**Background**

First-time pilots want a camera drone that can be flown in a living room and carried in a pocket. We need a palm-sized toy quadcopter with a forward camera that sends live video to a phone by WiFi. It is flown with our existing 2.4 GHz handset. We are a plastic-toy moulder with our own electronics line.

**Goals**

- Live VGA picture (640 x 480) on the phone at 10 m; control at 30 m.
- 0.09 hours (5.4 minutes) of flight at a mean electrical power of 4.8 W.
- Total thrust of at least 1.2 times the weight, until the battery has fallen to 3.4 V.
- Recharged within 45 minutes.
- The pilot can tell front from rear in the air.
- The user can change a propeller without tools, and a repair shop can change a motor without breaking the body.

**Constraints**

- 200,000 a year.
- At most 70 x 70 mm over the turning propellers, and 28 mm high.
- At most 20 g ready to fly.
- A 3.7 V system, charged by our existing USB lead: 4.2 V, 0.24 A, two-pin plug at 1.25 mm pitch.
- Dry, calm air of 10 to 30 °C.
- The battery must not be reachable without a tool. A blocked propeller must not overheat the battery or wiring. Electric-toy standard IEC 62115 applies.
- Factory cost of at most 9 US dollars, without handset and packing.
- Our toolroom builds moulds that open in one direction only, with no side cores.

# The design

**Thrust sets the mass before the scales do**

The thrust target is harder than the 20 g limit. I estimate 5.7 g of thrust from each small rotor at 3.4 V, so the craft may weigh 4 x 5.7 / 1.2 = 19 g. I aim for 17 g, which asks 4.25 g of each rotor in hover.

The charging lead limits the battery. A 120 mAh lithium polymer cell needs 0.12 / 0.24 = 0.5 h at full current. A 180 mAh cell would need the whole 45 minutes, with nothing left for the slow end of the charge, and would add about 1.8 g. I take 120 mAh. It holds 0.12 x 3.7 = 0.444 Wh, which at 4.8 W is 0.0925 h.

**Four rotors inside 70 mm**

The motors stand on a 32 mm square and turn 30 mm propellers, so neighbouring discs clear each other by 2 mm and the craft measures 62 mm each way.

A gear pair would let each motor swing a larger propeller. But 70 mm allows only 34 mm discs with the same gap, which saves at most 12% of the ideal hover power. That does not pay for four gear pairs and their shafts. Driven directly at the same speed, a scaled-up 34 mm propeller would ask (34/30)^5 = 1.9 times the torque. I stay with 30 mm and direct drive.

Brushless motors would last longer, but each needs six drive transistors where a brushed motor turning one way needs one. The cost aim decides for brushed coreless motors, 6 mm across and 11 mm long, with a 0.8 mm shaft, 19,000 rpm/V and 2.4 ohm.

At 46,000 rpm each draws (3.7 - 46/19) / 2.4 = 0.53 A. At about 0.5 mN m per ampere that makes 0.27 mN m, against an estimated 0.24 mN m for the propeller. Stall torque is about 0.74 mN m. The motor's own bronze bushes carry the rotor.

**The circuit board is also the frame**

One choice is a moulded frame with a small board on it. To match the stiffness of 0.8 mm glass epoxy, an ABS plate must be about 1.7 mm thick, and it then weighs more for the same outline. The electronics would still need a board.

So the flight board is an X of 0.8 mm FR4, clamped between two shells, with its arms running out round the motors. Each motor's leads are soldered into its own arm. Even if the board alone carried a motor's 0.09 N of thrust, the section through the screw hole would see about 1.6 MPa.

**A motor that can come out again**

The canopy's collar alone locates each motor. Its bore is 6.2 mm, and three crush ribs stand in to a 5.9 mm circle, 0.1 mm under the can. The can is pressed home against the collar's roof, so thrust pushes it into its seat. The board hole is 6.5 mm and the lower cup 6.2 mm, so neither fights the collar.

Pressing on a propeller pushes the motor down. Three rests in the cup, 0.15 mm below it, then take the force. For repair, a tool put through the 3.7 mm hole in the collar's roof pushes the motor out downward.

**Two propeller moulds, four propellers**

The propellers are injection moulded in nylon. The bore grips the shaft on three flats, 0.74 mm across their inscribed circle, with round relief of 0.86 mm between them. A bore tolerance of ±0.03 mm still leaves 0.03 mm of grip; how much of it the nylon loses by creep is to be tested.

Each direction of turning needs its own mould. Both moulds run in white and in black: white goes in front, black behind, so the pilot can see the heading. One pip under a clockwise blade matches one pip under its motor cup; the others have two.

**Shells without side cores**

Both shells are ABS with walls of mostly 0.9 mm, injection moulded in two-plate steel moulds. The openings in the side walls lie at the joint between them. The camera nose is split on the lens axis, and the openings for switch, air and charging plug are notches in the rims.

Four screws, 15.4 mm from the middle, clamp the shells and board and keep the battery behind a tool. The motors lie further out, at 22.6 mm, so a clip loop closes each arm's end. Its bar catches 0.3 mm over a barb on the canopy. Mould steel rises through the loop's window to form the underside of its bar. The canopy is painted.

**A soft cell under solder joints**

The pouch lies in a box under the board, with 7.9 mm between floor and board for its 6.1 mm. A foam frame lies below it; PET film and soft double-sided foam tape lie above. The cell can swell 0.3 mm down and 0.8 mm up before it meets anything hard, less the thickness of the crushed foam. A foam buffer guards its end from the charge socket. The foam pieces and the film are die cut.

**Video heat and two antennas**

The bought WiFi module turns up to 0.8 W into heat. It sits on two silicone pads that lead this into the board's copper, with a drop of about 9 K across them. Four canopy ribs press it down, and a slot in the canopy's rear lets air in. The controller puts the module to sleep when the board's sensor reads over 60 °C.

Control and video each have a wire antenna about 25 mm long. Notches in the ribs hold them on opposite flanks, 17 mm apart.

**Current and a blocked propeller**

Full throttle takes 4 x 0.53 + 0.27 = 2.4 A, against the cell's continuous 3 A. Four stalled motors draw about 5 A, against a 6 A burst rating. The controller reads a shunt and is to cut the motors within 0.2 s. The slide switch is rated at 0.3 A, so it carries only a transistor's gate current.

**Built in the upturned canopy**

The board, with module and camera, goes onto four canopy spigots. The motors are pressed through it and soldered in plain view. The cell is stuck on and soldered last, with the switch off. The lower shell snaps on, the screws go in from below, and the propellers are pressed on. The shell comes off again without disturbing a motor or propeller.

**Against the brief**

- Size: met, 62 x 62 mm and 25 mm high, against 70 x 70 mm and 28 mm.
- Mass: met by estimate, 17 g against 20 g: 10.8 g of bought parts as listed, and about 6 g for the rest.
- Thrust: to be tested; the estimate at 3.4 V is 4 x 5.7 / 17 = 1.34 times the weight.
- Flight time and 4.8 W: to be tested. This is the tightest point, since 5.4 minutes uses nearly the whole rated capacity. I estimate 4.4 to 5.2 W in hover, and the upper end gives only 5.1 minutes: the propeller must then improve, or the cell grow.
- Charging in 45 minutes: to be tested; 30 minutes at full current, plus the slow end.
- VGA picture: the camera gives 640 x 480; that the WiFi module streams this size live is to be confirmed. Reach of control and video: to be tested; the antennas are shorter than the 31 mm quarter wave in free air, so they must be matched to their radios.
- Existing handset: not shown; the receiver must use its radio protocol, which we need from you.
- Front and rear: to be tested in flight.
- Propeller change by hand: to be tested.
- Motor change: possible without breaking the body, but it needs a soldering iron, and the crushed ribs' grip on a second motor is to be tested.
- 3.7 V system: met by the 3.7 V cell. Charging plug: the socket has two pins at 1.25 mm, but you must confirm the plug's make and polarity.
- Air of 10 to 30 °C: to be tested; I estimate that a flight warms the board's sensor by about 22 K.
- Battery behind a tool: met, by four screws.
- Blocked propeller and IEC 62115: to be tested.
- Moulds without side cores: met.
- 200,000 a year: moulding, die cutting and machine-placed electronics suit it; the hand soldering of motor and cell leads is to be timed on the line.
- Cost: not costed; the parts list must be priced against 9 US dollars before release. Brushed motors, the board as frame, two propeller moulds and simple shell moulds serve it.

design.py (build123d, millimetres) builds the pieces and their assembly, and ends with product, the parts list, where each made piece names the folder of its shop programs. Its other words: bodies: what moves as one, the first standing still; joins: how the copies of a body hold; joints: a tree, each at 0 in the pose drawn; holds_by: the pair that keeps a setting, or hand, or load; flexible: thin and springy; stops: copies that meet at the end of a range; cables: drawn only; order: each copy with the way it comes from, and how far; show: about six seconds of the product at work; yearly: how many are made in a year; spec: the ratings, loads, sizes and flows of such a product; drives: what moves each axis; balances: it walks, flies, swims or balances; tolerances: datums, sizes and fits that matter, by piece.

FILE: design.py
"""Nano WiFi camera quadcopter. The camera looks along -y, the switch is on the +x flank."""
import functools
import math

from build123d import *


# ---- Layout
MOTOR_SQUARE = 32
ARM = MOTOR_SQUARE / math.sqrt(2)  # middle to motor axis
ARMS = {"front left": -45, "front right": -135, "rear right": 135, "rear left": 45}
CLOCKWISE = ("front left", "rear right")
BLADE_ANGLE = {"front left": 42, "front right": 137, "rear right": 40, "rear left": 144}
SEAM = 12.2  # middle of the board, and the lens axis
BOARD_T = 0.8
BOARD_Z, BOARD_TOP = SEAM - BOARD_T / 2, SEAM + BOARD_T / 2
WALL = 0.9
FLANK_CENTRE, FLANK_R = 25.6, 14.9  # the hollow arc between two arms
BODY_R = 21  # the arms end inside the pods

# ---- Canopy
DOME = [(0, 21.4), (3.5, 21.1), (7, 20.3), (10, 19.4), (13, 18.5), (16, 17.8), (19, 17.5), (22, 17.5)]  # radius, height
SKIRT_DRAFT = 2
# Sections of a shoulder: angle along the flank, height of its lower crease, inset and height of its upper crease
SHOULDER = [(0, 16.5, 3.8, 20.3), (14, 16.3, 3.2, 19.6), (28, 15.7, 2.3, 18.5), (42, 15.1, 1.6, 17.6), (56, 14.9, 1.6, 17.5)]
SHOULDER_BULGE, CREASE_R, SKIRT_BLEND = 0.02, 0.4, 0.8
POD_R, STEP_R, STEP_Z = 4.6, 4.2, 16.5
COLLAR_R, COLLAR_Z, COLLAR_HOLE = 3.75, 18.8, 3.7  # 7
DIMPLE_AT, DIMPLE_D = 2.6, 0.6
VENT_AT, VENT_D, VENT_BLEND = (5.6, 6.7), 1.1, 0.2
BARB_R, BARB_Z, BARB_SPAN = 5.05, (12.85, 13.1), 36  # foot and top of its crest; catches 0.3 under the bar of a clip loop
LEVER_NOTCH = (4.8, 1.6)  # wide, high
SWITCH_PLAY = 0.1  # the wall is relieved so far in front of the switch
REAR_SLOT = (11, 2)  # wide, high: air for the WiFi module
RIBS, RIB_R, RIB_H = 3, 0.4, 2.1  # crush ribs in each collar, which grip the motor
KEEPER_X, KEEPER_Y, KEEPER_T = 6.3, 3.5, 0.9  # four ribs that press the WiFi module on its pads
ANTENNA_X, ANTENNA_NOTCH = 8.4, (1.8, 1.1)  # wide, high: a notch in each of these ribs holds an antenna wire
ANTENNA_TIP = (0, 7.6, 17.5)

# ---- Camera nose, half on each shell
HOUSING, HOUSING_Y, HOUSING_BACK, HOUSING_BLEND = 7.5, -11.3, -9.2, 0.3
NOSE_R, NOSE_TIP_R, NOSE_Y = 3.55, 3, -13
TONGUE_W = 10  # the shells meet here, in a notch of the board

# ---- Lower shell
BELLY_Z = 8.8
BELLY_ARC = (5.2, 12.3, 5.05)  # inset and height of its centre, radius
BOX, BOX_Z, BOX_R, BOX_DRAFT = 20.6, 3, 2, 1
BULGE_R = (4.5, 4.15)  # under the board, at the belly
CUP_R, CUP_Z = (3.85, 3.8), 5.3
DUCT_REACH, DUCT_W = 4.5, 4.2  # way of the motor leads
# Sections of a foot: height, radius, degrees round the cup, thickness. Its root flares inward
FOOT = [(0, 3, 42, 0.9), (CUP_Z - 1, 3.08, 50, 1.2), (CUP_Z, 3, 50, 1.5)]
LOOP_R, LOOP_Z, LOOP_SPAN, WINDOW_SPAN = (4.75, 5.6), (13.3, 14.3), 104, 78
LOOP_ROOT_Z, LOOP_KNEE_Z = 9.6, 11.2
RELIEF_Z, RELIEF_SPAN = 10.2, 13  # the rim is notched on both sides of each leg, so that the leg springs from this height
LAMP_NOTCH = 1.1  # deep, between the legs, so that the rim clears the lamp
CUP_FLOOR = 6.2  # the motor's leads lie free over it
RESTS, REST_R, REST_W, REST_GAP = (-100, 0, 100), 2.1, 0.9, 0.15  # three rests, clear of the leads, back the motor while its propeller is pressed on
PIP_D, PIP_H, PIP_PITCH = 0.6, 0.15, 1.4  # one pip under a clockwise blade and under its cup, two under the others

# ---- Screws
SCREW_AT, SCREW_D, SCREW_L, SCREW_Z = 15.4, 1.2, 5, 10.8
SCREW_HEAD = (2.3, 1)
SCREW_CLEAR, SCREW_PILOT, SCREW_POCKET, BOSS_D = 1.4, 0.95, 2.8, 3.2
SPIGOT_D, SPIGOT_L, SPIGOT_HOLE = 2.4, 0.7, 2.6  # on each boss of the canopy: it locates the board
BOSS_RIB, BULKHEAD_T, BULKHEAD_TOP = 0.9, 4.2, 11.1

# ---- Propeller
HUB_Z, HUB_H, HUB_D, SHANK_D = 19.4, 5.6, 3.2, 2.9
BLADE_Z = 3.25  # above the hub's foot
PROP_BORE, PROP_GRIP = 0.86, 0.74  # round, and over three flats that grip the 0.8 mm motor shaft
PROP_VENT = 0.5
PIP_ROW = 2  # the section of the blade that carries the first pip
# Sections of a blade: radius, width seen from above, pitch angle
BLADE = [(0.9, 2.1, 27), (2.5, 2.7, 25), (5, 3.6, 21), (7.5, 4.2, 18), (10, 4.4, 16), (12, 4.1, 14.5), (13.5, 3.5, 13.5), (14.5, 2.3, 13), (14.85, 1.4, 13), (15, 0.6, 13)]
BLADE_EDGE, BLADE_T = 0.36, 0.65

# ---- Coreless motor 6 x 11, heights from its end cap
MOTOR_D, MOTOR_L, MOTOR_Z = 6, 11, 7
MOTOR_SEAT, MOTOR_GRIP = MOTOR_D + 0.2, MOTOR_D - 0.1  # the collar alone locates the motor: its bore, and over the crests of its ribs
MOTOR_HOLE, CUP_BORE = MOTOR_D + 0.5, MOTOR_D + 0.2  # free in the board and in the cup, which limits its tilt to 0.6 degrees
MOTOR_ROOF = MOTOR_Z + MOTOR_L  # the can is pressed home against it, and pushed out through the collar's hole
SHAFT_D, SHAFT_OUT, SHAFT_CHAMFER = 0.8, 5, 0.15
CAN_WALL, CAP_T = 0.3, 0.9
TUBE_D, TUBE_Z, TUBE_OUT = (1.5, 1.9), 3.2, 0.5  # the central tube: bore and outside, its foot, its stand over the can
BUSH_L = 1
MAGNET_D, MAGNET_Z = 4.1, (3.4, 9.6)
WINDING_D, WINDING_Z = (4.4, 5.1), (2.2, 10.3)
COMMUTATOR_D, COMMUTATOR_Z = 1.4, (1.1, 2.2, 2.8)
END_FLOAT = 0.1  # the propeller lifts the rotor so far, until the commutator's hub bears on the lower bush
BRUSH_T, BRUSH_PRESS = 0.12, 0.03  # each brush is drawn so far into the commutator

# ---- Camera module
BARREL_D, LENS_Y, APERTURE = 4.5, -13.25, 1.5
HOLDER, HOLDER_Y, CAMERA_BACK = 5.5, -10.6, -9.5  # its back lies flush with the wall of the battery box
RIBBON_W, RIBBON_T = 5, 0.15

# ---- Flight board
BOARD_INSET, BOARD_TIP_R = 0.25, 4.55
MOTOR_PAD = (4.25, 0.85, 0.5)  # from the motor's axis, to each side, hole
CELL_PAD = (8.5, 5.5, 1)  # x, y to each side, hole
ANTENNA_PAD = (-9.3, 5.9, 0.5)  # x, y, hole
LINK_PADS = {"WIFI_TX": -1.5, "GND": 0, "VSW": 1.5}  # x of the three wires to the WiFi module
LINK_Y = 8.6  # behind the module, open to the iron
LAMP_AT = 3.88  # beyond the motor's axis

# ---- Slide switch, 6.7 x 2.6 (C&K PCM12)
SWITCH, SWITCH_X = (2.6, 6.7, 1.4), 10.05  # deep, wide, high; its front
SWITCH_PEGS = (SWITCH_X - 1.27, 1.5, 0.9)  # x, y to each side, hole
LEVER, LEVER_TRAVEL = (1.5, 1.3, 0.9), 1.5  # out of the body, wide, thick

# ---- Charge socket, 2 pins at 1.25 mm pitch (Molex PicoBlade 53261-0271)
SOCKET, SOCKET_X = (4.2, 4.25, 3.4), 10.4  # deep, wide, high; its mouth
SOCKET_EARS, SOCKET_EARS_BACK = (2.8, 7.65, 2.6), 0.4  # deep, over both, high; behind the mouth
SOCKET_PITCH = 1.25

# ---- WiFi module on two thermal pads, which lead its heat into the copper of the flight board
MODULE, MODULE_Y = (14, 13.6, 0.6), -0.2
MODULE_PAD, MODULE_PADS_AT = (4.4, 4.8, 1.5), [(-4.7, -3.1), (3.9, 3.7)]
MODULE_Z = BOARD_TOP + 0.9 * MODULE_PAD[2]  # the pads are squeezed by a tenth
MODULE_TOP = MODULE_Z + MODULE[2]
RIBBON_Z = MODULE_TOP + 0.5

# ---- Pouch cell 6.1 x 18 x 18.2, held between two foams in its box
# It may swell by 1.1 before it meets anything hard: 0.3 into the cushion's window, 0.8 into the tape over the board's parts
CELL, CELL_X, CELL_R = (14.8, 18, 6.1), -1.75, (2.5, 1.2)  # the thick part; its corners and edges
CELL_HEAD, CELL_END = (3.4, 13, 2), CELL_X + CELL[0] / 2
CUSHION, CUSHION_WEB = (14.4, 17.6, 0.5), 3  # a frame between the pouch and the floor
TAPE, TAPE_X, TAPE_R = (15, 17, 1.5), -1.4, 3.5  # soft foam over the whole face; the parts under the board, 0.6 high at most, sink into it
INSULATOR = (14.4, 17.6, 0.1)
BUFFER = (3.5, 9, 0.5)  # between the pouch and the charge socket
DIE_CUT_R, SQUEEZE = 0.8, 0.2  # the cushion is squeezed so far, and the tape by 0.1
FLOOR_Z = BOX_Z + WALL
CELL_Z = FLOOR_Z + CUSHION[2] - SQUEEZE
CELL_TOP = CELL_Z + CELL[2]
HEAD_Z = CELL_Z + 0.5
HEAD_TOP = HEAD_Z + CELL_HEAD[2]

UP = (Align.CENTER, Align.CENTER, Align.MIN)
DOWN = (Align.CENTER, Align.CENTER, Align.MAX)


def polar(along, angle, across=0, z=0):
    """The point at that distance along an arm, and across it."""
    c, s = math.cos(math.radians(angle)), math.sin(math.radians(angle))
    return (along * c - across * s, along * s + across * c, z)


def at_arms(along, z=0):
    """A place on each arm, with x pointing outward."""
    return [Location(polar(along, a, z=z), (0, 0, a)) for a in ARMS.values()]


def tan(degrees):
    return math.tan(math.radians(degrees))


def turned(*points):
    """A piece of revolution about z, from its half section."""
    with BuildPart() as part:
        with BuildSketch(Plane.XZ):
            Polygon(*points, align=None)
        revolve(axis=Axis.Z)
    return part.part


def sector(outline, span, start=None):
    """An outline of (radius, height) swept about z through span degrees: from start, or evenly about +x."""
    with BuildPart() as part:
        with BuildSketch(Plane.XZ.rotated((0, 0, -span / 2 if start is None else start))):
            Polygon(*outline, align=None)
        revolve(axis=Axis.Z, revolution_arc=span)
    return part.part


def pips(clockwise):
    """Distances in the row of pips that pairs a propeller with its motor."""
    return [k * PIP_PITCH for k in range(1 if clockwise else 2)]


@functools.cache
def pip():
    """It hangs under z = 0."""
    with BuildPart() as part:
        with Locations((0, 0, -PIP_H)):
            Cone(PIP_D / 2 - PIP_H / 2, PIP_D / 2 + 1.5 * PIP_H, 2 * PIP_H, align=UP)
    return part.part


FLANKS = [Location(polar(FLANK_CENTRE, a), (0, 0, a + 180)) for a in (0, 90, 180, 270)]  # x points to the middle
NOSE_PLANE = Plane((0, 0, SEAM), x_dir=(1, 0, 0), z_dir=(0, -1, 0))


# ---------------------------------------------------------------- Skins
def shoulder_section(angle, low, inset, high, depth):
    """What lies outside the shoulder at one station, taken at a depth under the skin."""
    start = Vector(FLANK_R + (low - SEAM) * tan(SKIRT_DRAFT), low)
    run = Vector(FLANK_R + inset, high) - start
    out = Vector(-run.Y, run.X)
    a, b, c = (start + run * t + out * (4 * SHOULDER_BULGE * t * (1 - t)) - out.normalized() * depth for t in (-0.15, 0.55, 1.25))
    with BuildSketch(Plane.XZ.rotated((0, 0, angle))) as section:
        with BuildLine():
            ThreePointArc(a, b, c)
            Polyline(c, (c.X, 25), (FLANK_R - 2, 25), (FLANK_R - 2, a.Y), a)
        make_face()
    return section.sketch


@functools.cache
def canopy_body(depth, foot):
    """Crown and arms, at a depth under the skin, down to the height foot."""
    with BuildPart() as flank:
        rows = [(-r[0], *r[1:]) for r in SHOULDER[:0:-1]] + SHOULDER
        loft([shoulder_section(*row, depth) for row in rows])
    with BuildPart() as skirt:
        with BuildSketch(Plane.XZ):
            Polygon((0, 10), *[(FLANK_R + depth + (z - SEAM) * tan(SKIRT_DRAFT), z) for z in (10, 24)], (0, 24), align=None)
        revolve(axis=Axis.Z)
    with BuildPart() as body:
        with BuildSketch(Plane.XZ):
            with BuildLine():
                crown = [(r, z - depth * 1.03) for r, z in DOME]
                Spline(crown, tangents=((1, 0), (1, 0)))
                Polyline(crown[-1], (crown[-1][0], foot), (0, foot), crown[0])
            make_face()
        revolve(axis=Axis.Z)
        Cylinder(BODY_R, 60, mode=Mode.INTERSECT)
        with Locations(FLANKS):
            add(skirt.part, mode=Mode.SUBTRACT)
        with Locations(FLANKS):
            add(flank.part, mode=Mode.SUBTRACT)
        if depth == 0:
            top = body.faces().sort_by(lambda f: f.bounding_box().max.Z)[-1]
            fillet(top.edges().filter_by(lambda e: e.length > 15 and e.geom_type == GeomType.BSPLINE and abs(e.position_at(0).Z - e.position_at(1).Z) < 0.1), CREASE_R)
            fillet([wall.edges().sort_by(Axis.Z)[-1] for wall in body.faces().filter_by(GeomType.CONE)], SKIRT_BLEND)
    return body.part


@functools.cache
def pod():
    """The stepped cap over a motor."""
    with BuildPart() as part:
        with BuildSketch(Plane.XZ) as outline:
            with BuildLine():
                ThreePointArc((POD_R, SEAM), (POD_R - 0.13, (SEAM + STEP_Z) / 2), (STEP_R, STEP_Z))
                Polyline((STEP_R, STEP_Z), (COLLAR_R + 0.05, STEP_Z), (COLLAR_R, COLLAR_Z), (0, COLLAR_Z), (0, SEAM), (POD_R, SEAM))
            make_face()
            fillet([v for v in outline.vertices() if any(abs(v.X - r) < 1e-3 for r in (STEP_R, COLLAR_R))], 0.25)
        revolve(axis=Axis.Z)
    return part.part


@functools.cache
def nose(side):
    """The upper (1) or lower (-1) half of the camera's housing and round nose."""
    with BuildPart() as part:
        with BuildSketch(Plane.XY.offset(SEAM)):
            with Locations((0, (HOUSING_Y + HOUSING_BACK) / 2)):
                Rectangle(HOUSING, HOUSING_BACK - HOUSING_Y)
        extrude(amount=side * HOUSING / 2, taper=1)
        fillet(part.edges().filter_by(Axis.Y).group_by(Axis.Z)[-1 if side > 0 else 0], 0.6)
        fillet(part.faces().sort_by(Axis.Y)[0].edges().filter_by(lambda e: abs(e.center().Z - SEAM) > 0.1), HOUSING_BLEND)
        with BuildSketch(Plane.XY.offset(SEAM)):
            with BuildLine():
                Polyline((NOSE_TIP_R, NOSE_Y), (0, NOSE_Y), (0, HOUSING_Y + 0.5), (NOSE_R, HOUSING_Y + 0.5), (NOSE_R, NOSE_Y + 1))
                TangentArc((NOSE_R, NOSE_Y + 1), (NOSE_TIP_R, NOSE_Y), tangent=(0, -1))
            make_face()
        revolve(axis=Axis((0, 0, SEAM), (0, -side, 0)), revolution_arc=180)
    return part.part


@functools.cache
def camera_seat():
    """The room of the lens barrel and its square holder."""
    with BuildPart() as part:
        with BuildSketch(NOSE_PLANE.offset(-CAMERA_BACK - 0.5)):
            Rectangle(HOLDER + 0.2, HOLDER + 0.2)
        extrude(amount=CAMERA_BACK - HOLDER_Y + 0.55)
        with BuildSketch(NOSE_PLANE.offset(-HOLDER_Y)):
            Circle(BARREL_D / 2 + 0.05)
        extrude(amount=4)
    return part.part


@functools.cache
def board_rebate():
    """The slice that the board takes between the shells: all but the tongue beside the camera."""
    with BuildPart() as part:
        with BuildSketch(Plane.XY.offset(BOARD_Z)):
            Rectangle(60, 60)
            with Locations((0, -20)):
                Rectangle(TONGUE_W, 24, mode=Mode.SUBTRACT)
        extrude(amount=BOARD_T)
    return part.part


@functools.cache
def belly_body(depth, top):
    """Arms and battery box of the lower shell, at a depth under the skin, up to the height top."""
    inset, height, radius = BELLY_ARC
    floor = BOX_Z + depth
    with BuildPart() as flank:
        with BuildSketch(Plane.XZ):
            with Locations((0, BELLY_Z - 1)):
                Rectangle(FLANK_R + inset, 7, align=(Align.MIN, Align.MIN))
            with Locations((FLANK_R + inset, height)):
                Circle(radius - depth, mode=Mode.SUBTRACT)
        revolve(axis=Axis.Z)
    with BuildPart() as box:
        with BuildSketch(Plane.XY.offset(floor)):
            RectangleRounded(BOX - 2 * depth, BOX - 2 * depth, max(BOX_R - depth, 0.6))
        extrude(amount=top - floor, taper=-BOX_DRAFT)
        fillet(box.edges().group_by(Axis.Z)[0], 0.3 if depth else 0.6)
    with BuildPart() as body:
        with BuildSketch(Plane.XY.offset(BELLY_Z + depth)):
            Circle(BODY_R)
        extrude(amount=top - BELLY_Z - depth)
        with Locations(FLANKS):
            add(flank.part, mode=Mode.SUBTRACT)
        add(box.part)
    return body.part


@functools.cache
def cup():
    """Motor cup with the duct of its leads and two feet; x points outward."""
    with BuildPart() as foot:
        for z, radius, span, thick in FOOT:
            with BuildSketch(Plane.XY.offset(z)):
                with BuildLine(mode=Mode.PRIVATE):
                    middle = CenterArc((0, 0), radius, 90 - span / 2, span)
                SlotArc(middle, thick)
        loft(ruled=True)
        fillet(foot.edges().group_by(Axis.Z)[0], 0.3)
    with BuildPart() as duct:
        with BuildSketch(Plane.XY.offset(CUP_Z)):
            with Locations((-DUCT_REACH / 2, 0)):
                RectangleRounded(DUCT_REACH, DUCT_W, 1)
        extrude(amount=BELLY_Z + 1.5 - CUP_Z, taper=-1)
        fillet(duct.edges().group_by(Axis.Z)[0], 0.6)
    with BuildPart() as part:
        with BuildSketch(Plane.XZ) as outline:
            with BuildLine():
                ThreePointArc((BULGE_R[0], SEAM), (BULGE_R[0] - 0.1, (SEAM + BELLY_Z) / 2), (BULGE_R[1], BELLY_Z - 0.2))
                Polyline((BULGE_R[1], BELLY_Z - 0.2), (CUP_R[0], BELLY_Z - 0.2), (CUP_R[1], CUP_Z), (0, CUP_Z), (0, SEAM), (BULGE_R[0], SEAM))
            make_face()
            fillet([v for v in outline.vertices() if abs(v.X - BULGE_R[1]) < 1e-3], 0.3)
        revolve(axis=Axis.Z)
        add(duct.part)
        with PolarLocations(0, 2):
            add(foot.part)
    return part.part


@functools.cache
def loop_relief():
    """The notches of a cup's rim, round the legs of its loop and under the lamp; x points outward."""
    inside, outside, span = CUP_BORE / 2, BULGE_R[0] + 0.1, (LOOP_SPAN - WINDOW_SPAN) / 2 + 2 * RELIEF_SPAN
    with BuildPart() as part:
        for start in (WINDOW_SPAN / 2 - RELIEF_SPAN, -LOOP_SPAN / 2 - RELIEF_SPAN):
            add(sector([(inside, RELIEF_Z), (outside - 0.1, RELIEF_Z), (outside + 0.05, SEAM), (inside, SEAM)], span, start))
        add(sector([(inside, BOARD_Z - LAMP_NOTCH), (outside - 0.05, BOARD_Z - LAMP_NOTCH), (outside + 0.02, SEAM), (inside, SEAM)], WINDOW_SPAN))
    return part.part


@functools.cache
def clip_loop():
    """A bar on two cranked legs, which springs over the barb of a pod; x points outward."""
    (r0, r1), root = LOOP_R, BULGE_R[1] - WALL + 0.45
    with BuildPart() as part:
        with BuildSketch(Plane.XZ.rotated((0, 0, -LOOP_SPAN / 2))) as outline:
            Polygon((root, LOOP_ROOT_Z), (BULGE_R[1], LOOP_ROOT_Z), (r1 - 0.02, LOOP_KNEE_Z), (r1, BOARD_Z), (r1 - 0.03, LOOP_Z[1]), (r0 + 0.03, LOOP_Z[1]),
                    (r0, LOOP_KNEE_Z + 0.3), (root, RELIEF_Z), align=None)
            fillet([v for v in outline.vertices() if abs(v.X - r0) < 1e-3], 0.6)
        revolve(axis=Axis.Z, revolution_arc=LOOP_SPAN)
        fillet(part.edges().filter_by(GeomType.LINE).group_by(Axis.Z)[-1], 1)
        fillet(part.edges().filter_by(GeomType.CIRCLE).group_by(Axis.Z)[-1].sort_by(SortBy.RADIUS)[-1], 0.25)
        with BuildSketch(Plane.XZ):  # lead-in
            Polygon((r0 - 0.1, LOOP_Z[1] - 0.6), (r0 + 0.35, LOOP_Z[1] + 0.15), (r0 - 0.1, LOOP_Z[1] + 0.15), align=None)
        revolve(axis=Axis.Z, mode=Mode.SUBTRACT)
        add(sector([(3, BELLY_Z), (8, BELLY_Z), (8, LOOP_Z[0]), (3, LOOP_Z[0])], WINDOW_SPAN), mode=Mode.SUBTRACT)  # window
    return part.part


# ---------------------------------------------------------------- Shells
@functools.cache
def pod_room():
    """The inside of a pod: the motor's seat with its ribs, and the hole under the propeller hub."""
    with BuildPart() as part:
        with BuildSketch(Plane.XZ):
            Polygon((0, SEAM - 1), (POD_R - WALL, SEAM - 1), (POD_R - WALL - 0.05, SEAM + 1.5), (STEP_R - WALL + 0.1, STEP_Z - 1.1), (MOTOR_SEAT / 2, STEP_Z - 0.6), (MOTOR_SEAT / 2, MOTOR_ROOF),
                    (COLLAR_HOLE / 2, MOTOR_ROOF), (COLLAR_HOLE / 2, COLLAR_Z - 0.2), (COLLAR_HOLE / 2 + 0.3, COLLAR_Z + 0.1), (0, COLLAR_Z + 0.1), align=None)
        revolve(axis=Axis.Z)
        with Locations((0, 0, MOTOR_ROOF - RIB_H)), PolarLocations(MOTOR_GRIP / 2 + RIB_R, RIBS):
            Cylinder(RIB_R, RIB_H, align=UP, mode=Mode.SUBTRACT)
            Cone(RIB_R / 2, RIB_R, 0.4, align=DOWN, mode=Mode.SUBTRACT)  # lead-in
    return part.part


@functools.cache
def canopy_notches():
    """Openings in the canopy's rim: the switch lever's, the rear slot, and the room of the switch behind the wall."""
    with BuildPart() as part:
        for plane, (wide, high) in ((Plane.YZ.offset(8), LEVER_NOTCH), (Plane.XZ.offset(-12), REAR_SLOT)):
            with BuildSketch(plane) as notch:
                with Locations((0, SEAM - 1)):
                    Trapezoid(wide + 0.2, BOARD_TOP + high - SEAM + 1, 87, align=(Align.CENTER, Align.MIN))
                fillet(notch.vertices().group_by(Axis.Y)[-1], 0.3)
            extrude(amount=4)
        with Locations((SWITCH_X + SWITCH_PLAY, 0, SEAM - 1)):
            Box(SWITCH[0], SWITCH[1] + 1, BOARD_TOP + SWITCH[2] + SWITCH_PLAY - SEAM + 1, align=(Align.MAX, Align.CENTER, Align.MIN))
    return part.part


@functools.cache
def keeper():
    """A rib from the skirt to the edge of the WiFi module, notched for an antenna wire."""
    with BuildPart() as part:
        with BuildSketch(Plane.XY.offset(MODULE_TOP)):
            with Locations((KEEPER_X, 0)):
                Rectangle(5, KEEPER_T, align=(Align.MIN, Align.CENTER))
        extrude(amount=6, taper=-0.5)
        with BuildSketch(Plane.XZ) as notch:
            with Locations((ANTENNA_X, MODULE_TOP - 0.1)):
                Trapezoid(ANTENNA_NOTCH[0], ANTENNA_NOTCH[1] + 0.1, 65, align=(Align.CENTER, Align.MIN))
            fillet(notch.vertices().group_by(Axis.Y)[-1], 0.25)
        extrude(amount=1, both=True, mode=Mode.SUBTRACT)
    return part.part


@functools.cache
def barb():
    """The catch on a pod's rim, with its lead-in below; x points outward."""
    foot, top = BARB_Z
    return sector([(POD_R - 0.3, BOARD_TOP), (BARB_R - (foot - BOARD_TOP), BOARD_TOP), (BARB_R, foot), (BARB_R, top), (POD_R - 0.3, top)], BARB_SPAN)


@functools.cache
def make_canopy():
    with BuildPart() as room:
        add(canopy_body(WALL, SEAM - 1))
        with BuildSketch(Plane.XY.offset(BOARD_TOP)):  # screw bosses
            with Locations(at_arms(SCREW_AT)):
                Circle(BOSS_D / 2)
        extrude(amount=6, taper=-0.5, mode=Mode.SUBTRACT)
        with BuildSketch(Plane.XY.offset(BOARD_TOP + 1)):  # tied to both walls
            with Locations(at_arms(SCREW_AT)):
                Rectangle(BOSS_RIB, 8)
        extrude(amount=5, taper=-1, mode=Mode.SUBTRACT)
        with PolarLocations(0, 2), Locations((0, KEEPER_Y), (0, -KEEPER_Y)):
            add(keeper(), mode=Mode.SUBTRACT)
    with BuildPart() as part:
        add(canopy_body(0, SEAM))
        with Locations(at_arms(ARM)):
            add(pod())
        add(nose(1))
        add(room.part, mode=Mode.SUBTRACT)
        with Locations(at_arms(ARM)):
            add(pod_room(), mode=Mode.SUBTRACT)
        add(camera_seat(), mode=Mode.SUBTRACT)
        add(board_rebate(), mode=Mode.SUBTRACT)
        add(canopy_notches(), mode=Mode.SUBTRACT)
        with Locations(at_arms(ARM)):
            add(barb())
        with Locations(at_arms(SCREW_AT, BOARD_TOP)):  # spigots with a lead-in
            add(turned((0, 0), (SPIGOT_D / 2, 0), (SPIGOT_D / 2, 0.3 - SPIGOT_L), (SPIGOT_D / 2 - 0.15, -SPIGOT_L), (0, -SPIGOT_L)))
        with Locations([place * Rot(180, 0, 0) for place in at_arms(SCREW_AT, BOARD_TOP - SPIGOT_L)]):  # pilot holes with a lead-in
            CounterSinkHole(SCREW_PILOT / 2, SCREW_CLEAR / 2, SCREW_Z + SCREW_L + 0.8 - BOARD_TOP + SPIGOT_L, 90)
        with Locations((*VENT_AT, DOME[0][1] - 1)):
            Cylinder(VENT_D / 2, 5, mode=Mode.SUBTRACT)
        fillet(part.edges(Select.LAST).sort_by(Axis.Z)[-1], VENT_BLEND)
        with Locations(at_arms(ARM - DIMPLE_AT, COLLAR_Z)):
            Cone(0.1, DIMPLE_D / 2 + 0.2, 0.3, mode=Mode.SUBTRACT)
    return part.part


@functools.cache
def cup_room():
    """The inside of a cup: the motor's room with three rests, and the duct of its leads; x points outward."""
    floor, bore = CUP_FLOOR, CUP_BORE / 2
    with BuildPart() as part:
        with BuildSketch(Plane.XZ):
            Polygon((0, floor), (bore - 0.7, floor), (bore, floor + 0.8), (bore, BELLY_Z + 0.6), (BULGE_R[1] - WALL + 0.15, BELLY_Z + 1.2), (BULGE_R[0] - WALL, SEAM + 1), (0, SEAM + 1), align=None)
        revolve(axis=Axis.Z)
        with Locations([Location(polar(REST_R, a, z=floor), (0, 0, a)) for a in RESTS]):
            Box(1.5, REST_W, MOTOR_Z - REST_GAP - floor, align=(Align.MIN, Align.CENTER, Align.MIN), mode=Mode.SUBTRACT)
        with BuildSketch(Plane.XY.offset(floor)):
            with Locations(((WALL - DUCT_REACH) / 2, 0)):
                RectangleRounded(DUCT_REACH - WALL, DUCT_W - 2 * WALL, 0.4)
        extrude(amount=SEAM + 1 - floor, taper=-1)
        add(loop_relief())
    return part.part


@functools.cache
def socket_notch():
    """The stepped opening of the charge socket and its ears."""
    with BuildPart() as part:
        with BuildSketch(Plane.YZ.offset(8)):
            with Locations((0, SEAM + 1)):
                for _, wide, high in (SOCKET, SOCKET_EARS):
                    Trapezoid(wide + 0.9, SEAM + 1 - BOARD_Z + high + 0.25, 87, rotation=180, align=(Align.CENTER, Align.MIN))
        extrude(amount=4)
    return part.part


@functools.cache
def make_lower_shell():
    with BuildPart() as room:
        add(belly_body(WALL, SEAM + 0.05))
        with Locations(at_arms(SCREW_AT, BELLY_Z)):  # a bulkhead over each screw's head, and a boss up to the board
            Box(BULKHEAD_T, 10, BULKHEAD_TOP - BELLY_Z, align=UP, mode=Mode.SUBTRACT)
        with Locations(at_arms(SCREW_AT, BULKHEAD_TOP)):
            Cone(BULKHEAD_T / 2 - 0.05, BOSS_D / 2 - 0.05, BOARD_Z + 0.1 - BULKHEAD_TOP, align=UP, mode=Mode.SUBTRACT)
    with BuildPart() as part:
        add(belly_body(0, SEAM))
        with Locations(at_arms(ARM)):
            add(cup())
        add(nose(-1))
        add(room.part, mode=Mode.SUBTRACT)
        with Locations(at_arms(ARM)):
            add(cup_room(), mode=Mode.SUBTRACT)
        add(camera_seat(), mode=Mode.SUBTRACT)
        add(board_rebate(), mode=Mode.SUBTRACT)
        add(socket_notch(), mode=Mode.SUBTRACT)
        with Locations(at_arms(ARM)):
            add(clip_loop())
        with Locations([place * Rot(180, 0, 0) for place in at_arms(SCREW_AT, BELLY_Z)]):
            CounterBoreHole(SCREW_CLEAR / 2, SCREW_POCKET / 2, SCREW_Z - BELLY_Z, 4)
        with Locations([polar(ARM + step, angle, z=CUP_Z) for name, angle in ARMS.items() for step in pips(name in CLOCKWISE)]):
            add(pip())
    return part.part


# ---------------------------------------------------------------- Propellers
def blade_section(radius, width, pitch, hand):
    """A flat-bottomed aerofoil. hand 1: the blade on +x leads toward +y, so it turns anticlockwise."""
    def point(along, lift):
        return (hand * along * width, BLADE_Z + along * width * tan(pitch) + lift)
    camber = (BLADE_T - BLADE_EDGE) * min(1, width / 2.5)
    with BuildSketch(Plane.YZ.offset(radius)) as section:
        with BuildLine():
            Spline(point(-0.5, BLADE_EDGE / 2), point(0.1, BLADE_EDGE / 2 + camber), point(0.5, BLADE_EDGE / 2))
            Polyline(point(0.5, BLADE_EDGE / 2), point(0.5, -BLADE_EDGE / 2), point(-0.5, -BLADE_EDGE / 2), point(-0.5, BLADE_EDGE / 2))
        make_face()
    return section.sketch


def propeller(hand):
    shoulder = (PROP_GRIP - PROP_VENT) / 2
    bore = MOTOR_Z + MOTOR_L + SHAFT_OUT - HUB_Z - shoulder
    with BuildPart() as blade:
        loft([blade_section(*row, hand) for row in BLADE])
        radius, _, pitch = BLADE[PIP_ROW]
        with Locations([Location((radius + step, 0, BLADE_Z - BLADE_EDGE / 2), (hand * pitch, 0, 0)) for step in pips(hand < 0)]):
            add(pip())
    with BuildPart() as part:
        with BuildSketch(Plane.XZ):
            with BuildLine():
                Polyline((HUB_D / 2, BLADE_Z + 0.9), (HUB_D / 2, BLADE_Z - 1), (SHANK_D / 2 + 0.03, BLADE_Z - 1.4), (SHANK_D / 2, 0), (PROP_BORE / 2 + 0.2, 0), (PROP_VENT / 2, 0.5),
                         (PROP_VENT / 2, HUB_H), (0.6, HUB_H))
                TangentArc((HUB_D / 2, BLADE_Z + 0.9), (0.6, HUB_H), tangent=(0, 1))
            make_face()
        revolve(axis=Axis.Z)
        with PolarLocations(0, 2):
            add(blade.part)
        with BuildSketch():
            Circle(PROP_BORE / 2)
            RegularPolygon(PROP_GRIP / 2, 3, major_radius=False, mode=Mode.INTERSECT)
        extrude(amount=bore, mode=Mode.SUBTRACT)
        with Locations((0, 0, bore)):  # the shaft's chamfer stops here
            Cone(PROP_GRIP / 2, PROP_VENT / 2, shoulder, align=UP, mode=Mode.SUBTRACT)
    return part.part


def make_propeller_cw():
    return propeller(-1)


def make_propeller_ccw():
    return propeller(1)


# ---------------------------------------------------------------- Flight board and die-cut pieces
def motor_pad(name, side):
    return polar(ARM - MOTOR_PAD[0], ARMS[name], side * MOTOR_PAD[1])[:2]


@functools.cache
def board_outline():
    """The X-shaped frame, with the camera's notch and the four motor holes."""
    with BuildSketch() as outline:
        Circle(BODY_R)
        with Locations(FLANKS):
            Circle(FLANK_R + BOARD_INSET, mode=Mode.SUBTRACT)
        with Locations(at_arms(ARM)):
            Circle(BOARD_TIP_R)
        fillet([v for v in outline.vertices() if ARM - 4 < math.hypot(v.X, v.Y) < ARM - 2], 1)
        with Locations((0, CAMERA_BACK + 0.2)):  # this edge backs the camera
            RectangleRounded(TONGUE_W + 0.8, 8, 0.5, align=(Align.CENTER, Align.MAX), mode=Mode.SUBTRACT)
        with Locations(at_arms(ARM)):
            Circle(MOTOR_HOLE / 2, mode=Mode.SUBTRACT)
    return outline.sketch


def make_flight_board():
    with BuildPart() as part:
        extrude(board_outline(), amount=BOARD_T, dir=(0, 0, 1))
        with Locations(at_arms(SCREW_AT)):
            Hole(SPIGOT_HOLE / 2)
        with Locations([motor_pad(name, side) for name in ARMS for side in (1, -1)]):
            Hole(MOTOR_PAD[2] / 2)
        for x, y, d in (CELL_PAD, SWITCH_PEGS):
            with Locations((x, y), (x, -y)):
                Hole(d / 2)
        with Locations(ANTENNA_PAD[:2]):
            Hole(ANTENNA_PAD[2] / 2)
    return part.part


def die_cut(wide, long, thick, corner=DIE_CUT_R, web=None):
    """A pad, or a frame whose web has that width."""
    with BuildPart() as part:
        with BuildSketch():
            RectangleRounded(wide, long, corner)
            if web:
                RectangleRounded(wide - 2 * web, long - 2 * web, DIE_CUT_R, mode=Mode.SUBTRACT)
        extrude(amount=thick)
    return part.part


def make_insulator():
    return die_cut(*INSULATOR, CELL_R[0])


def make_cell_tape():
    return die_cut(*TAPE, TAPE_R)


def make_cell_cushion():
    return die_cut(*CUSHION, CELL_R[0], CUSHION_WEB)


def make_cell_buffer():
    return die_cut(*BUFFER)


def make_module_pad():
    return die_cut(*MODULE_PAD)


# ---------------------------------------------------------------- Bought parts
def sleeve(bore, outside, z0, z1):
    return turned((bore / 2, z0), (outside / 2, z0), (outside / 2, z1), (bore / 2, z1))


def make_motor_can():
    r, (bore, tube) = MOTOR_D / 2, (d / 2 for d in TUBE_D)
    return turned((r - CAN_WALL, CAN_WALL), (r, CAN_WALL), (r, MOTOR_L - 0.25), (r - 0.25, MOTOR_L), (tube, MOTOR_L), (tube, MOTOR_L + TUBE_OUT), (bore, MOTOR_L + TUBE_OUT),
                  (bore, TUBE_Z), (tube, TUBE_Z), (tube, MOTOR_L - CAN_WALL), (r - CAN_WALL, MOTOR_L - CAN_WALL))


def make_motor_magnet():
    return sleeve(TUBE_D[1], MAGNET_D, *MAGNET_Z)


def make_motor_bush():
    return sleeve(SHAFT_D + 0.04, TUBE_D[0], 0, BUSH_L)


def make_motor_end_cap():
    """White plastic, with the two brushes on their posts."""
    # The metal brushes are drawn in one piece with the cap
    r, brush = MOTOR_D / 2, (COMMUTATOR_D + BRUSH_T) / 2 - BRUSH_PRESS
    with BuildPart() as part:
        add(turned((0, 0), (r - CAN_WALL, 0), (r, CAN_WALL), (r - CAN_WALL, CAN_WALL), (r - CAN_WALL, CAP_T), (0.6, CAP_T), (0.6, CAP_T / 2), (0, CAP_T / 2)))
        with PolarLocations(0, 2):
            with Locations((1.7, brush, CAP_T)):
                Box(0.7, 0.7, 1, align=UP)
            with Locations((0.6, brush, CAP_T + 0.4)):
                Box(2, BRUSH_T, 0.5, align=UP)
    return part.part


def make_motor_shaft():
    r, c, foot, top = SHAFT_D / 2, SHAFT_CHAMFER, CAP_T / 2, MOTOR_L + SHAFT_OUT
    return turned((0, foot), (r - c, foot), (r, foot + c), (r, top - c), (r - c, top), (0, top))


def make_motor_winding():
    """The self-supporting coil on its commutator, whose hub takes the propeller's thrust."""
    (inner, outer), (foot, disc, top) = (d / 2 for d in WINDING_D), COMMUTATOR_Z
    hub = TUBE_Z - END_FLOAT
    return turned((SHAFT_D / 2, foot), (COMMUTATOR_D / 2, foot), (COMMUTATOR_D / 2, disc), (outer, WINDING_Z[0]), (outer, WINDING_Z[1]), (inner, WINDING_Z[1]), (inner, top),
                  (COMMUTATOR_D / 2, top), (COMMUTATOR_D / 2, hub), (SHAFT_D / 2, hub))


def make_camera():
    """Square holder and lens barrel; the lens axis is at z = 0."""
    # The sensor and the inner lenses are not drawn
    with BuildPart() as part:
        with BuildSketch(Plane.XZ.offset(-CAMERA_BACK)):
            RectangleRounded(HOLDER, HOLDER, 0.3)
        extrude(amount=CAMERA_BACK - HOLDER_Y)
        with BuildSketch(Plane.XZ.offset(-HOLDER_Y)):
            Circle(BARREL_D / 2)
        extrude(amount=HOLDER_Y - LENS_Y)
        chamfer(part.edges().sort_by(Axis.Y)[0], 0.15)
        with Locations(Plane.XZ.offset(-LENS_Y)):
            CounterSinkHole(APERTURE / 2 - 0.15, APERTURE / 2 + 0.1, 0.6, 90)
    return part.part


def make_camera_lens():
    return turned((0, 0), (APERTURE / 2 - 0.15, 0), (APERTURE / 2 - 0.15, 0.2), (0.3, 0.3), (0, 0.33))


def make_camera_ribbon():
    y, z, radius = CAMERA_BACK + RIBBON_T / 2, SEAM + 1, 0.6
    with BuildPart() as part:
        with BuildLine(Plane.YZ) as path:
            FilletPolyline((y, z), (y, RIBBON_Z), (MODULE_Y - MODULE[1] / 2 + 2, RIBBON_Z), radius=radius)
        with BuildSketch(Plane.XY.offset(z)):
            with Locations((0, y)):
                Rectangle(RIBBON_W, RIBBON_T)
        sweep(path=path.line)
    return part.part


def make_wifi_module():
    """Its board with the radio and encoder chip, flash memory, crystal, regulator and the ribbon's latching connector."""
    # Its parts are plain blocks in one piece with its board
    front = -MODULE[1] / 2
    with BuildPart() as part:
        with BuildSketch():
            RectangleRounded(*MODULE[:2], 1)
        extrude(amount=MODULE[2])
        for x, y, *size in ((-2.4, 0.6, 6, 6, 0.9), (3.8, -0.8, 4, 3, 0.8), (3.2, 2.6, 2.5, 2, 0.6), (-5.2, 5.1, 2, 2, 0.8), (0, front + 1.5, 8, 3, 1)):
            with Locations((x, y, MODULE[2])):
                Box(*size, align=UP)
        with Locations((0, front + 1, RIBBON_Z - MODULE_Z)):
            Box(RIBBON_W + 0.1, 2, RIBBON_T, mode=Mode.SUBTRACT)
    return part.part


def make_cell():
    with BuildPart() as part:
        with BuildSketch():
            RectangleRounded(*CELL[:2], CELL_R[0])
        extrude(amount=CELL[2])
        fillet(part.edges().filter_by(Axis.Z, reverse=True), CELL_R[1])
    return part.part


def make_cell_head():
    """Tabs and protection circuit under yellow tape; x = 0 is the end of the pouch."""
    with BuildPart() as part:
        Box(*CELL_HEAD, align=(Align.MIN, Align.CENTER, Align.MIN))
        fillet(part.edges().filter_by(Axis.Y).group_by(Axis.X)[-1], 0.7)
    return part.part


def make_switch():
    """x = 0 is its front, z = 0 the board."""
    deep, wide, high = SWITCH
    with BuildPart() as part:
        with Locations((-deep / 2, 0, 0)):
            Box(deep, wide, high, align=UP)
        with Locations((-0.5, 0, 0.15)):
            Box(1.4, LEVER[1] + LEVER_TRAVEL, LEVER[2] + 0.06, align=UP, mode=Mode.SUBTRACT)
        with Locations((-1, 0, 0.15)):
            Box(1.2, LEVER[1] + 2 * LEVER_TRAVEL + 1, LEVER[2] + 0.06, align=UP, mode=Mode.SUBTRACT)
        with Locations([(-deep - 0.4, y, 0) for y in (-2.25, 0.75, 2.25)]):  # terminals
            Box(1, 0.4, 0.15, align=UP)
        with Locations([(SWITCH_PEGS[0] - SWITCH_X, side * SWITCH_PEGS[1], -0.5) for side in (1, -1)]):
            Cylinder(SWITCH_PEGS[2] / 2 - 0.075, 0.5, align=UP)
    return part.part


def make_switch_lever():
    with BuildPart() as part:
        with Locations((LEVER[0] / 2 - 0.25, 0, 0)):
            Box(LEVER[0] + 0.5, *LEVER[1:], align=UP)
        chamfer(part.edges().filter_by(Axis.Z).group_by(Axis.X)[-1], 0.15)
        with Locations((-1, 0, 0)):
            Box(1.14, LEVER[1] + LEVER_TRAVEL + 1, LEVER[2], align=UP)
    return part.part


def make_charge_socket():
    """x = 0 is its mouth, z = 0 the board, under which it hangs."""
    # The brass pins and tabs are drawn in one piece with the housing
    deep, wide, high = SOCKET
    with BuildPart() as part:
        with Locations((-deep / 2, 0, -high)):
            Box(deep, wide, high, align=UP)
        with Locations((-SOCKET_EARS_BACK - SOCKET_EARS[0] / 2, 0, 0)):  # ears, which carry the solder tabs
            Box(*SOCKET_EARS, align=DOWN)
        with Locations((-1.5, 0, -high + 0.45)):
            Box(3.2, wide - 0.9, high - 1, align=UP, mode=Mode.SUBTRACT)
        for y in (-SOCKET_PITCH / 2, SOCKET_PITCH / 2):
            with Locations((-2.1, y, -2)):  # pin
                Box(2.6, 0.3, 0.5, align=UP)
            with Locations((-deep - 0.5, y, -0.25)):  # tail
                Box(1.2, 0.3, 0.25, align=UP)
    return part.part


def make_screw():
    r, (head, high) = SCREW_D / 2, SCREW_HEAD
    with BuildPart() as part:
        add(turned((0, -SCREW_L), (0.1, -SCREW_L), (r, -SCREW_L + 0.96), (r, 0), (head / 2, 0), (head / 2, 0.58), (0.75, high), (0, high)))
        with Locations((0, 0, high - 0.55)):
            with PolarLocations(0, 2, angular_range=180):
                Box(1.2, 0.3, 1, align=UP, mode=Mode.SUBTRACT)
    return part.part


def at_motor(name, z, turn=None):
    return Location(polar(ARM, ARMS[name], z=z), (0, 0, ARMS[name] if turn is None else turn))

LEVER_AT = (SWITCH_X, -LEVER_TRAVEL / 2, BOARD_TOP + 0.18)

if __name__ == "__main__":
    cw, ccw, screw, pad = make_propeller_cw(), make_propeller_ccw(), make_screw(), make_module_pad()
    can, magnet, bush, cap, shaft, winding = make_motor_can(), make_motor_magnet(), make_motor_bush(), make_motor_end_cap(), make_motor_shaft(), make_motor_winding()
    assembly = Compound(children=[
        Location() * make_lower_shell(),  # Lower shell-1
        Location() * make_canopy(),  # Canopy-1
        Location((0, 0, BOARD_Z)) * make_flight_board(),  # Flight board-1
        at_motor("front left", HUB_Z, BLADE_ANGLE["front left"]) * cw,  # White propeller CW-1
        at_motor("front right", HUB_Z, BLADE_ANGLE["front right"]) * ccw,  # White propeller CCW-1
        at_motor("rear right", HUB_Z, BLADE_ANGLE["rear right"]) * cw,  # Black propeller CW-1
        at_motor("rear left", HUB_Z, BLADE_ANGLE["rear left"]) * ccw,  # Black propeller CCW-1
        *[place * can for place in at_arms(ARM, MOTOR_Z)],  # Motor can
        *[place * magnet for place in at_arms(ARM, MOTOR_Z)],  # Motor magnet
        *[place * bush for z in (TUBE_Z, MOTOR_L + TUBE_OUT - BUSH_L) for place in at_arms(ARM, MOTOR_Z + z)],  # Motor bush
        *[place * cap for place in at_arms(ARM, MOTOR_Z)],  # Motor end cap
        *[place * shaft for place in at_arms(ARM, MOTOR_Z)],  # Motor shaft
        *[place * winding for place in at_arms(ARM, MOTOR_Z)],  # Motor winding
        Location((0, 0, SEAM)) * make_camera(),  # Camera-1
        Location((0, LENS_Y + 0.6, SEAM), (90, 0, 0)) * make_camera_lens(),  # Camera lens-1
        Location() * make_camera_ribbon(),  # Camera ribbon-1
        Location((0, MODULE_Y, MODULE_Z)) * make_wifi_module(),  # WiFi module-1
        *[Location((*spot, BOARD_TOP)) * pad for spot in MODULE_PADS_AT],  # Module pad
        Location((TAPE_X, 0, CELL_TOP + INSULATOR[2])) * make_cell_tape(),  # Cell tape-1
        Location((CELL_X, 0, CELL_Z)) * make_cell(),  # Cell-1
        Location((CELL_END, 0, HEAD_Z)) * make_cell_head(),  # Cell head-1
        Location((CELL_END, 0, HEAD_TOP + BUFFER[0] / 2 + 0.15), (0, 90, 0)) * make_cell_buffer(),  # Cell buffer-1
        Location((CELL_X, 0, FLOOR_Z)) * make_cell_cushion(),  # Cell cushion-1
        Location((CELL_X, 0, CELL_TOP)) * make_insulator(),  # Insulator-1
        Location((SWITCH_X, 0, BOARD_TOP)) * make_switch(),  # Slide switch-1
        Location(LEVER_AT) * make_switch_lever(),  # Switch lever-1
        Location((SOCKET_X, 0, BOARD_Z)) * make_charge_socket(),  # Charge socket-1
        *[place * Rot(180, 0, 0) * screw for place in at_arms(SCREW_AT, SCREW_Z)],  # Screw
    ])


# ---------------------------------------------------------------- Wiring
def motor_lead(name, side):
    """From the end cap across its face, beside its twin up the middle of the duct, to its hole in the board."""
    angle, apart, close, floor = ARMS[name], MOTOR_PAD[1], 0.22, CUP_FLOOR + 0.22
    duct = -MOTOR_D / 2 - 0.28
    way = [(1.4, apart, MOTOR_Z - 0.1, (-1, -0.5)), (-0.5, apart / 2, floor, (-1, 0)), (duct + 1.25, close, floor, (-1, 0)), (duct, close, floor + 1.25, (0, 1)),
           (duct, close, BELLY_Z + 0.1, (0, 1)), (-MOTOR_PAD[0], apart, BOARD_Z, (0, 1))]
    colour = (("red", "blue") if name in CLOCKWISE else ("white", "black"))[side < 0]
    return {"d": 0.4, "finish": f"{colour} plastic", "through": [["frame", polar(ARM + x, angle, side * y, z), polar(dx, angle, 0, dz)] for x, y, z, (dx, dz) in way]}


def cell_lead(side):
    x, y, _ = CELL_PAD
    z = HEAD_TOP + 0.4
    return {"d": 1, "finish": "red rubber" if side > 0 else "black rubber",
            "through": [["frame", (x, side * (y - 3.5), z), (0, side, 0)], ["frame", (x, side * y, z + 3.5), (0, 0, 1)], ["frame", (x, side * y, BOARD_Z), (0, 0, 1)]]}


def link_wire(x, colour):
    """Up from its pad on the flight board, and over the module's rear edge."""
    edge = MODULE_Y + MODULE[1] / 2
    return {"d": 0.5, "finish": f"{colour} plastic", "through": [["frame", (x, LINK_Y, BOARD_TOP + 0.1), (0, 0, 1)], ["frame", (x, edge - 0.4, MODULE_TOP + 0.25), (0, -1, 0)]]}


def antenna(side, root, heading, colour):
    """A quarter wave of insulated wire, 25 long: through the two notched ribs of one flank, round the corner, and up under the shoulder. The two flanks are 17 apart."""
    z, bend = MODULE_TOP + ANTENNA_NOTCH[1] - 0.3, 1.7
    way = [((ANTENNA_X, -KEEPER_Y + 0.6, z), (0, 1, 0)), ((ANTENNA_X, ANTENNA_X - bend, z), (0, 1, 0)), ((ANTENNA_X - bend, ANTENNA_X, z), (-1, 0, 0)), (ANTENNA_TIP, (-1, 0, 0.2))]
    return {"d": 0.5, "finish": f"{colour} plastic", "through": [["frame", root, heading], *[["frame", (side * x, side * y, h), (side * dx, side * dy, dz)] for (x, y, h), (dx, dy, dz) in way]]}


CONTROL_ANTENNA = antenna(-1, (*ANTENNA_PAD[:2], BOARD_TOP), (0, 0, 1), "white")
WIFI_ANTENNA = antenna(1, (5.4, -6.4, MODULE_TOP + 0.25), (1, 0, 0.2), "grey")

MOTOR_OHMS = 2.4
MOTOR = f"brushed coreless motor 6 x 11, 3.7 V 2 W, 19000 rpm/V, {MOTOR_OHMS} ohm, 0.8 mm shaft"
CAMERA = "VGA camera module 640 x 480, 30 frames a second, on a ribbon"
POUCH = "lithium polymer pouch cell 3.7 V 120 mAh 25 C (50 C burst, 2 C charge), with protection circuit"
SLIDE_SWITCH = "slide switch PCM12, 6 V 0.3 A, with detent"
PROPELLERS = dict(zip(ARMS, ("White propeller CW-1", "White propeller CCW-1", "Black propeller CW-1", "Black propeller CCW-1")))
NUMBER = {name: k + 1 for k, name in enumerate(ARMS)}


def motor_parts(k):
    return [f"Motor {part}-{k}" for part in ("can", "magnet", "bush", "end cap", "shaft", "winding")] + [f"Motor bush-{k + 4}"]


def spin(degrees):
    return {f"{name} rotor": degrees for name in ARMS}


product = {
    "name": "Nano WiFi camera quadcopter (toy drone)",
    "yearly": 200000,
    "pieces": {
        "Lower shell": {"folder": "lower_shell", "material": "ABS", "finish": "#f0efea plastic"},
        "Canopy": {"folder": "canopy", "material": "ABS", "finish": "#141824 paint"},
        "Flight board": {"folder": "flight_board", "material": "FR4", "finish": "#dcd9c4 plastic"},
        "White propeller CW": {"folder": "propeller_cw", "material": "PA6", "finish": "#f4f1ec plastic"},
        "White propeller CCW": {"folder": "propeller_ccw", "material": "PA6", "finish": "#f4f1ec plastic"},
        "Black propeller CW": {"folder": "propeller_cw", "material": "PA6", "finish": "#262626 plastic"},
        "Black propeller CCW": {"folder": "propeller_ccw", "material": "PA6", "finish": "#262626 plastic"},
        "Insulator": {"folder": "insulator", "material": "PET", "finish": "#e8e4d0 plastic"},
        "Cell tape": {"folder": "cell_tape", "material": "foam", "finish": "black foam"},
        "Cell buffer": {"folder": "cell_buffer", "material": "foam", "finish": "black foam"},
        "Cell cushion": {"folder": "cell_cushion", "material": "foam", "finish": "black foam"},
        "Module pad": {"folder": "module_pad", "material": "silicone", "finish": "#8fa3b8 rubber"},  # filled thermal pad of 3 W/mK
        "Motor can": {"bought": MOTOR, "material": "steel", "finish": "nickel", "grams": 0.53},
        "Motor magnet": {"bought": MOTOR, "material": "NdFeB", "finish": "dark grey paint", "grams": 0.47},
        "Motor bush": {"bought": MOTOR, "material": "sintered bronze", "finish": "bronze", "grams": 0.01},
        "Motor end cap": {"bought": MOTOR, "material": "PA6", "finish": "white plastic", "grams": 0.03},
        "Motor shaft": {"bought": MOTOR, "material": "stainless steel 420", "finish": "stainless steel", "grams": 0.06},
        "Motor winding": {"bought": MOTOR, "material": "copper", "finish": "copper", "grams": 0.19},
        "Camera": {"bought": CAMERA, "material": "PC", "finish": "#202020 plastic", "grams": 0.35},
        "Camera lens": {"bought": CAMERA, "material": "acrylic", "finish": "clear"},
        "Camera ribbon": {"bought": CAMERA, "material": "PET", "finish": "#c8801e plastic", "grams": 0.02, "flexible": True},
        "WiFi module": {"bought": "WiFi video module 2.4 GHz, 3.7 V 0.8 W, with ribbon connector", "material": "FR4", "finish": "#1c3f7a plastic", "grams": 1.4},
        "Cell": {"bought": POUCH, "finish": "aluminium", "grams": 3.45},
        "Cell head": {"bought": POUCH, "material": "PET", "finish": "#d9a516 plastic", "grams": 0.2},
        "Slide switch": {"bought": SLIDE_SWITCH, "material": "PA6", "finish": "#d8d2bc plastic", "grams": 0.08},
        "Switch lever": {"bought": SLIDE_SWITCH, "material": "PA6", "finish": "#c08a45 plastic", "grams": 0.01},
        "Charge socket": {"bought": "socket Molex PicoBlade 53261-0271, 2 pins, 1 A", "material": "PA6", "finish": "#ece6d2 plastic", "grams": 0.08},
        "Screw": {"bought": f"TAPPING {SCREW_D}x{SCREW_L}"},
    },
    "bodies": {"frame": ["Lower shell-1"], "lever": ["Switch lever-1"],
               **{f"{name} rotor": [f"Motor shaft-{k}", f"Motor winding-{k}", PROPELLERS[name]] for name, k in NUMBER.items()}},
    "joins": [
        ["Lower shell-1", "Canopy-1", "snap"],
        *[[f"Motor can-{k}", "Canopy-1", "press"] for k in NUMBER.values()],
        *[[PROPELLERS[name], f"Motor shaft-{k}", "press"] for name, k in NUMBER.items()],
        ["Slide switch-1", "Flight board-1", "solder"], ["Charge socket-1", "Flight board-1", "solder"],
        *[[f"Module pad-{k}", other, "glue"] for k in (1, 2) for other in ("Flight board-1", "WiFi module-1")],
        *[["Cell tape-1", other, "glue"] for other in ("Flight board-1", "Insulator-1")],
        ["Insulator-1", "Cell-1", "glue"], ["Cell buffer-1", "Cell-1", "glue"], ["Cell cushion-1", "Lower shell-1", "glue"],
        ["Camera-1", "Canopy-1", "glue"],  # one dot of silicone on the barrel, which peels off for repair
    ],
    "joints": [
        # Each rotor is driven one way only, about its axis as given; a hinge turns both ways
        *[{"name": f"{name} rotor", "type": "hinge", "on": "frame", "moves": f"{name} rotor", "at": polar(ARM, angle, z=MOTOR_Z + MOTOR_L), "axis": [0, 0, -1 if name in CLOCKWISE else 1]}
          for name, angle in ARMS.items()],
        # The detent that keeps the lever at either end is inside the bought switch
        {"name": "switch", "type": "slide", "on": "frame", "moves": "lever", "at": LEVER_AT, "axis": [0, 1, 0], "range": [0, LEVER_TRAVEL], "holds_by": ["Switch lever-1", "Slide switch-1"]},
    ],
    "stops": [{"joint": "switch", "at": end, "between": ["Switch lever-1", "Slide switch-1"]} for end in (0, LEVER_TRAVEL)],
    # At 3.7 V the motor (0.5 mN m an ampere) turns this propeller at 46,000 rpm with 0.24 mN m and 0.52 A; it stalls at 0.74 mN m and 1.5 A.
    # Thrust is then 6.5 to 8.8 g a rotor, at least 1.5 times the weight, and 5.7 g or more at 3.4 V. Hover takes 35,000 to 38,500 rpm. All estimated
    "drives": [{"joint": f"{name} rotor", "by": [f"Motor can-{k}", f"Motor shaft-{k}"], "rated": 0.00024, "peak": 0.00074, "speed": 276000} for name, k in NUMBER.items()],
    "balances": True,
    # Rails: VBAT, 3.7 V from the cell by its two leads: 1.2 to 1.4 A in hover and 2.4 A at full throttle, of the 3 A that the cell gives for good.
    #   With all four motors stalled it is 5.1 A (the cell has 0.15 ohm), of the cell's 6 A burst; board and MOSFETs are laid out for 6.5 A.
    #   The controller reads the shunt R6 in the cell's minus lead: it ramps the motors up under 3 A, and cuts them in 0.2 s when one is blocked.
    #   CHARGE, 4.2 V 0.24 A from the charge socket through the resettable fuse F1. The charger and its lamp are in the plug of the USB lead, an accessory.
    #   VSW, 3.7 V 0.27 A behind the MOSFET Q5, feeds the WiFi module and the regulator U4. The slide switch carries only the gate current of Q5.
    #   +3V0, 50 mA from U4, feeds the controller U1, the inertial sensor U2 (I2C), the receiver U3 (SPI) and the four lamps.
    # Motors 1 to 4: from VBAT through their two leads to the MOSFETs Q1 to Q4, whose gates fall when the switch is off.
    # WiFi module: three link wires (VSW, GND, half-duplex serial); the controller sends it to sleep while the thermometer in U2 reads over 60 C, the cell's limit.
    # Camera: its ribbon to the module. One wire antenna for each radio.
    "cables": [*[motor_lead(name, side) for name in ARMS for side in (1, -1)], cell_lead(1), cell_lead(-1),
               *[link_wire(x, colour) for x, colour in zip(LINK_PADS.values(), ("yellow", "black", "red"))], CONTROL_ANTENNA, WIFI_ANTENNA],
    # It is built in the upturned canopy. Each motor is pressed home through the board with its leads toward the middle, and these are soldered in plain view.
    # The cell is soldered last, with the switch off. The lower shell comes off again without touching a motor or a propeller.
    "order": [
        {"group": "battery", "steps": [
            {"put": ["Cell-1", "Cell head-1"]},
            {"put": ["Insulator-1"], "from": [0, 0, 1], "travel": 10},
            {"put": ["Cell buffer-1"], "from": [1, 0, 0], "travel": 10},
            {"put": ["Cell tape-1"], "from": [0, 0, 1], "travel": 10}]},
        {"group": "electronics", "steps": [
            {"put": ["Flight board-1"]},
            {"put": ["Slide switch-1", "Switch lever-1"], "from": [0, 0, 1], "travel": 10},
            {"put": ["Charge socket-1"], "from": [0, 0, -1], "travel": 10},
            {"put": ["Module pad-1", "Module pad-2"], "from": [0, 0, 1], "travel": 15},
            {"put": ["WiFi module-1"], "from": [0, 0, 1], "travel": 15},
            {"put": ["Camera-1", "Camera lens-1", "Camera ribbon-1"], "from": [0, -1, 0], "travel": 20}]},
        {"group": "belly", "steps": [
            {"put": ["Lower shell-1"]},
            {"put": ["Cell cushion-1"], "from": [0, 0, 1], "travel": 15}]},
        {"put": ["Canopy-1"]},
        {"put": ["@electronics"], "from": [0, 0, -1], "travel": 20},
        *[{"put": motor_parts(k), "from": [0, 0, -1], "travel": 20} for k in NUMBER.values()],
        {"put": ["@battery"], "from": [0, 0, -1], "travel": 15},
        {"put": ["@belly"], "from": [0, 0, -1], "travel": 20},
        {"put": [f"Screw-{k}" for k in NUMBER.values()], "from": [0, 0, -1], "travel": 20},
        {"put": list(PROPELLERS.values()), "from": [0, 0, 1], "travel": 10},
    ],
    "tolerances": {
        **{copy.removesuffix("-1"): {"features": [{"at": [0, 0, 2], "size": [-0.03, 0.03]}]} for copy in PROPELLERS.values()},  # the bore, from a ground core pin
        "Flight board": {"features": [{"at": polar(along, angle, z=BOARD_T / 2), "size": [-0.05, 0.05]} for along in (ARM, SCREW_AT) for angle in ARMS.values()]},
        # The crests of the ribs are cut into a ground core pin, and always grip: 0.05 to 0.15 on the can
        "Canopy": {"features": [{"at": polar(ARM, angle, z=MOTOR_ROOF - RIB_H / 2), "size": [-0.05, 0.05]} for angle in ARMS.values()]},
    },
    "show": [{"move": {"switch": LEVER_TRAVEL}, "seconds": 0.7}, {"light": True, "seconds": 0.5},
             {"move": spin(360), "seconds": 1.2}, {"move": spin(3600), "seconds": 3.6, "steady": True}],
    "spec": {"grams": 17, "size": [None, None, 25], "volts": 3.7, "watts": 4.8, "run_hours": 0.09, "use": "toy"},
}
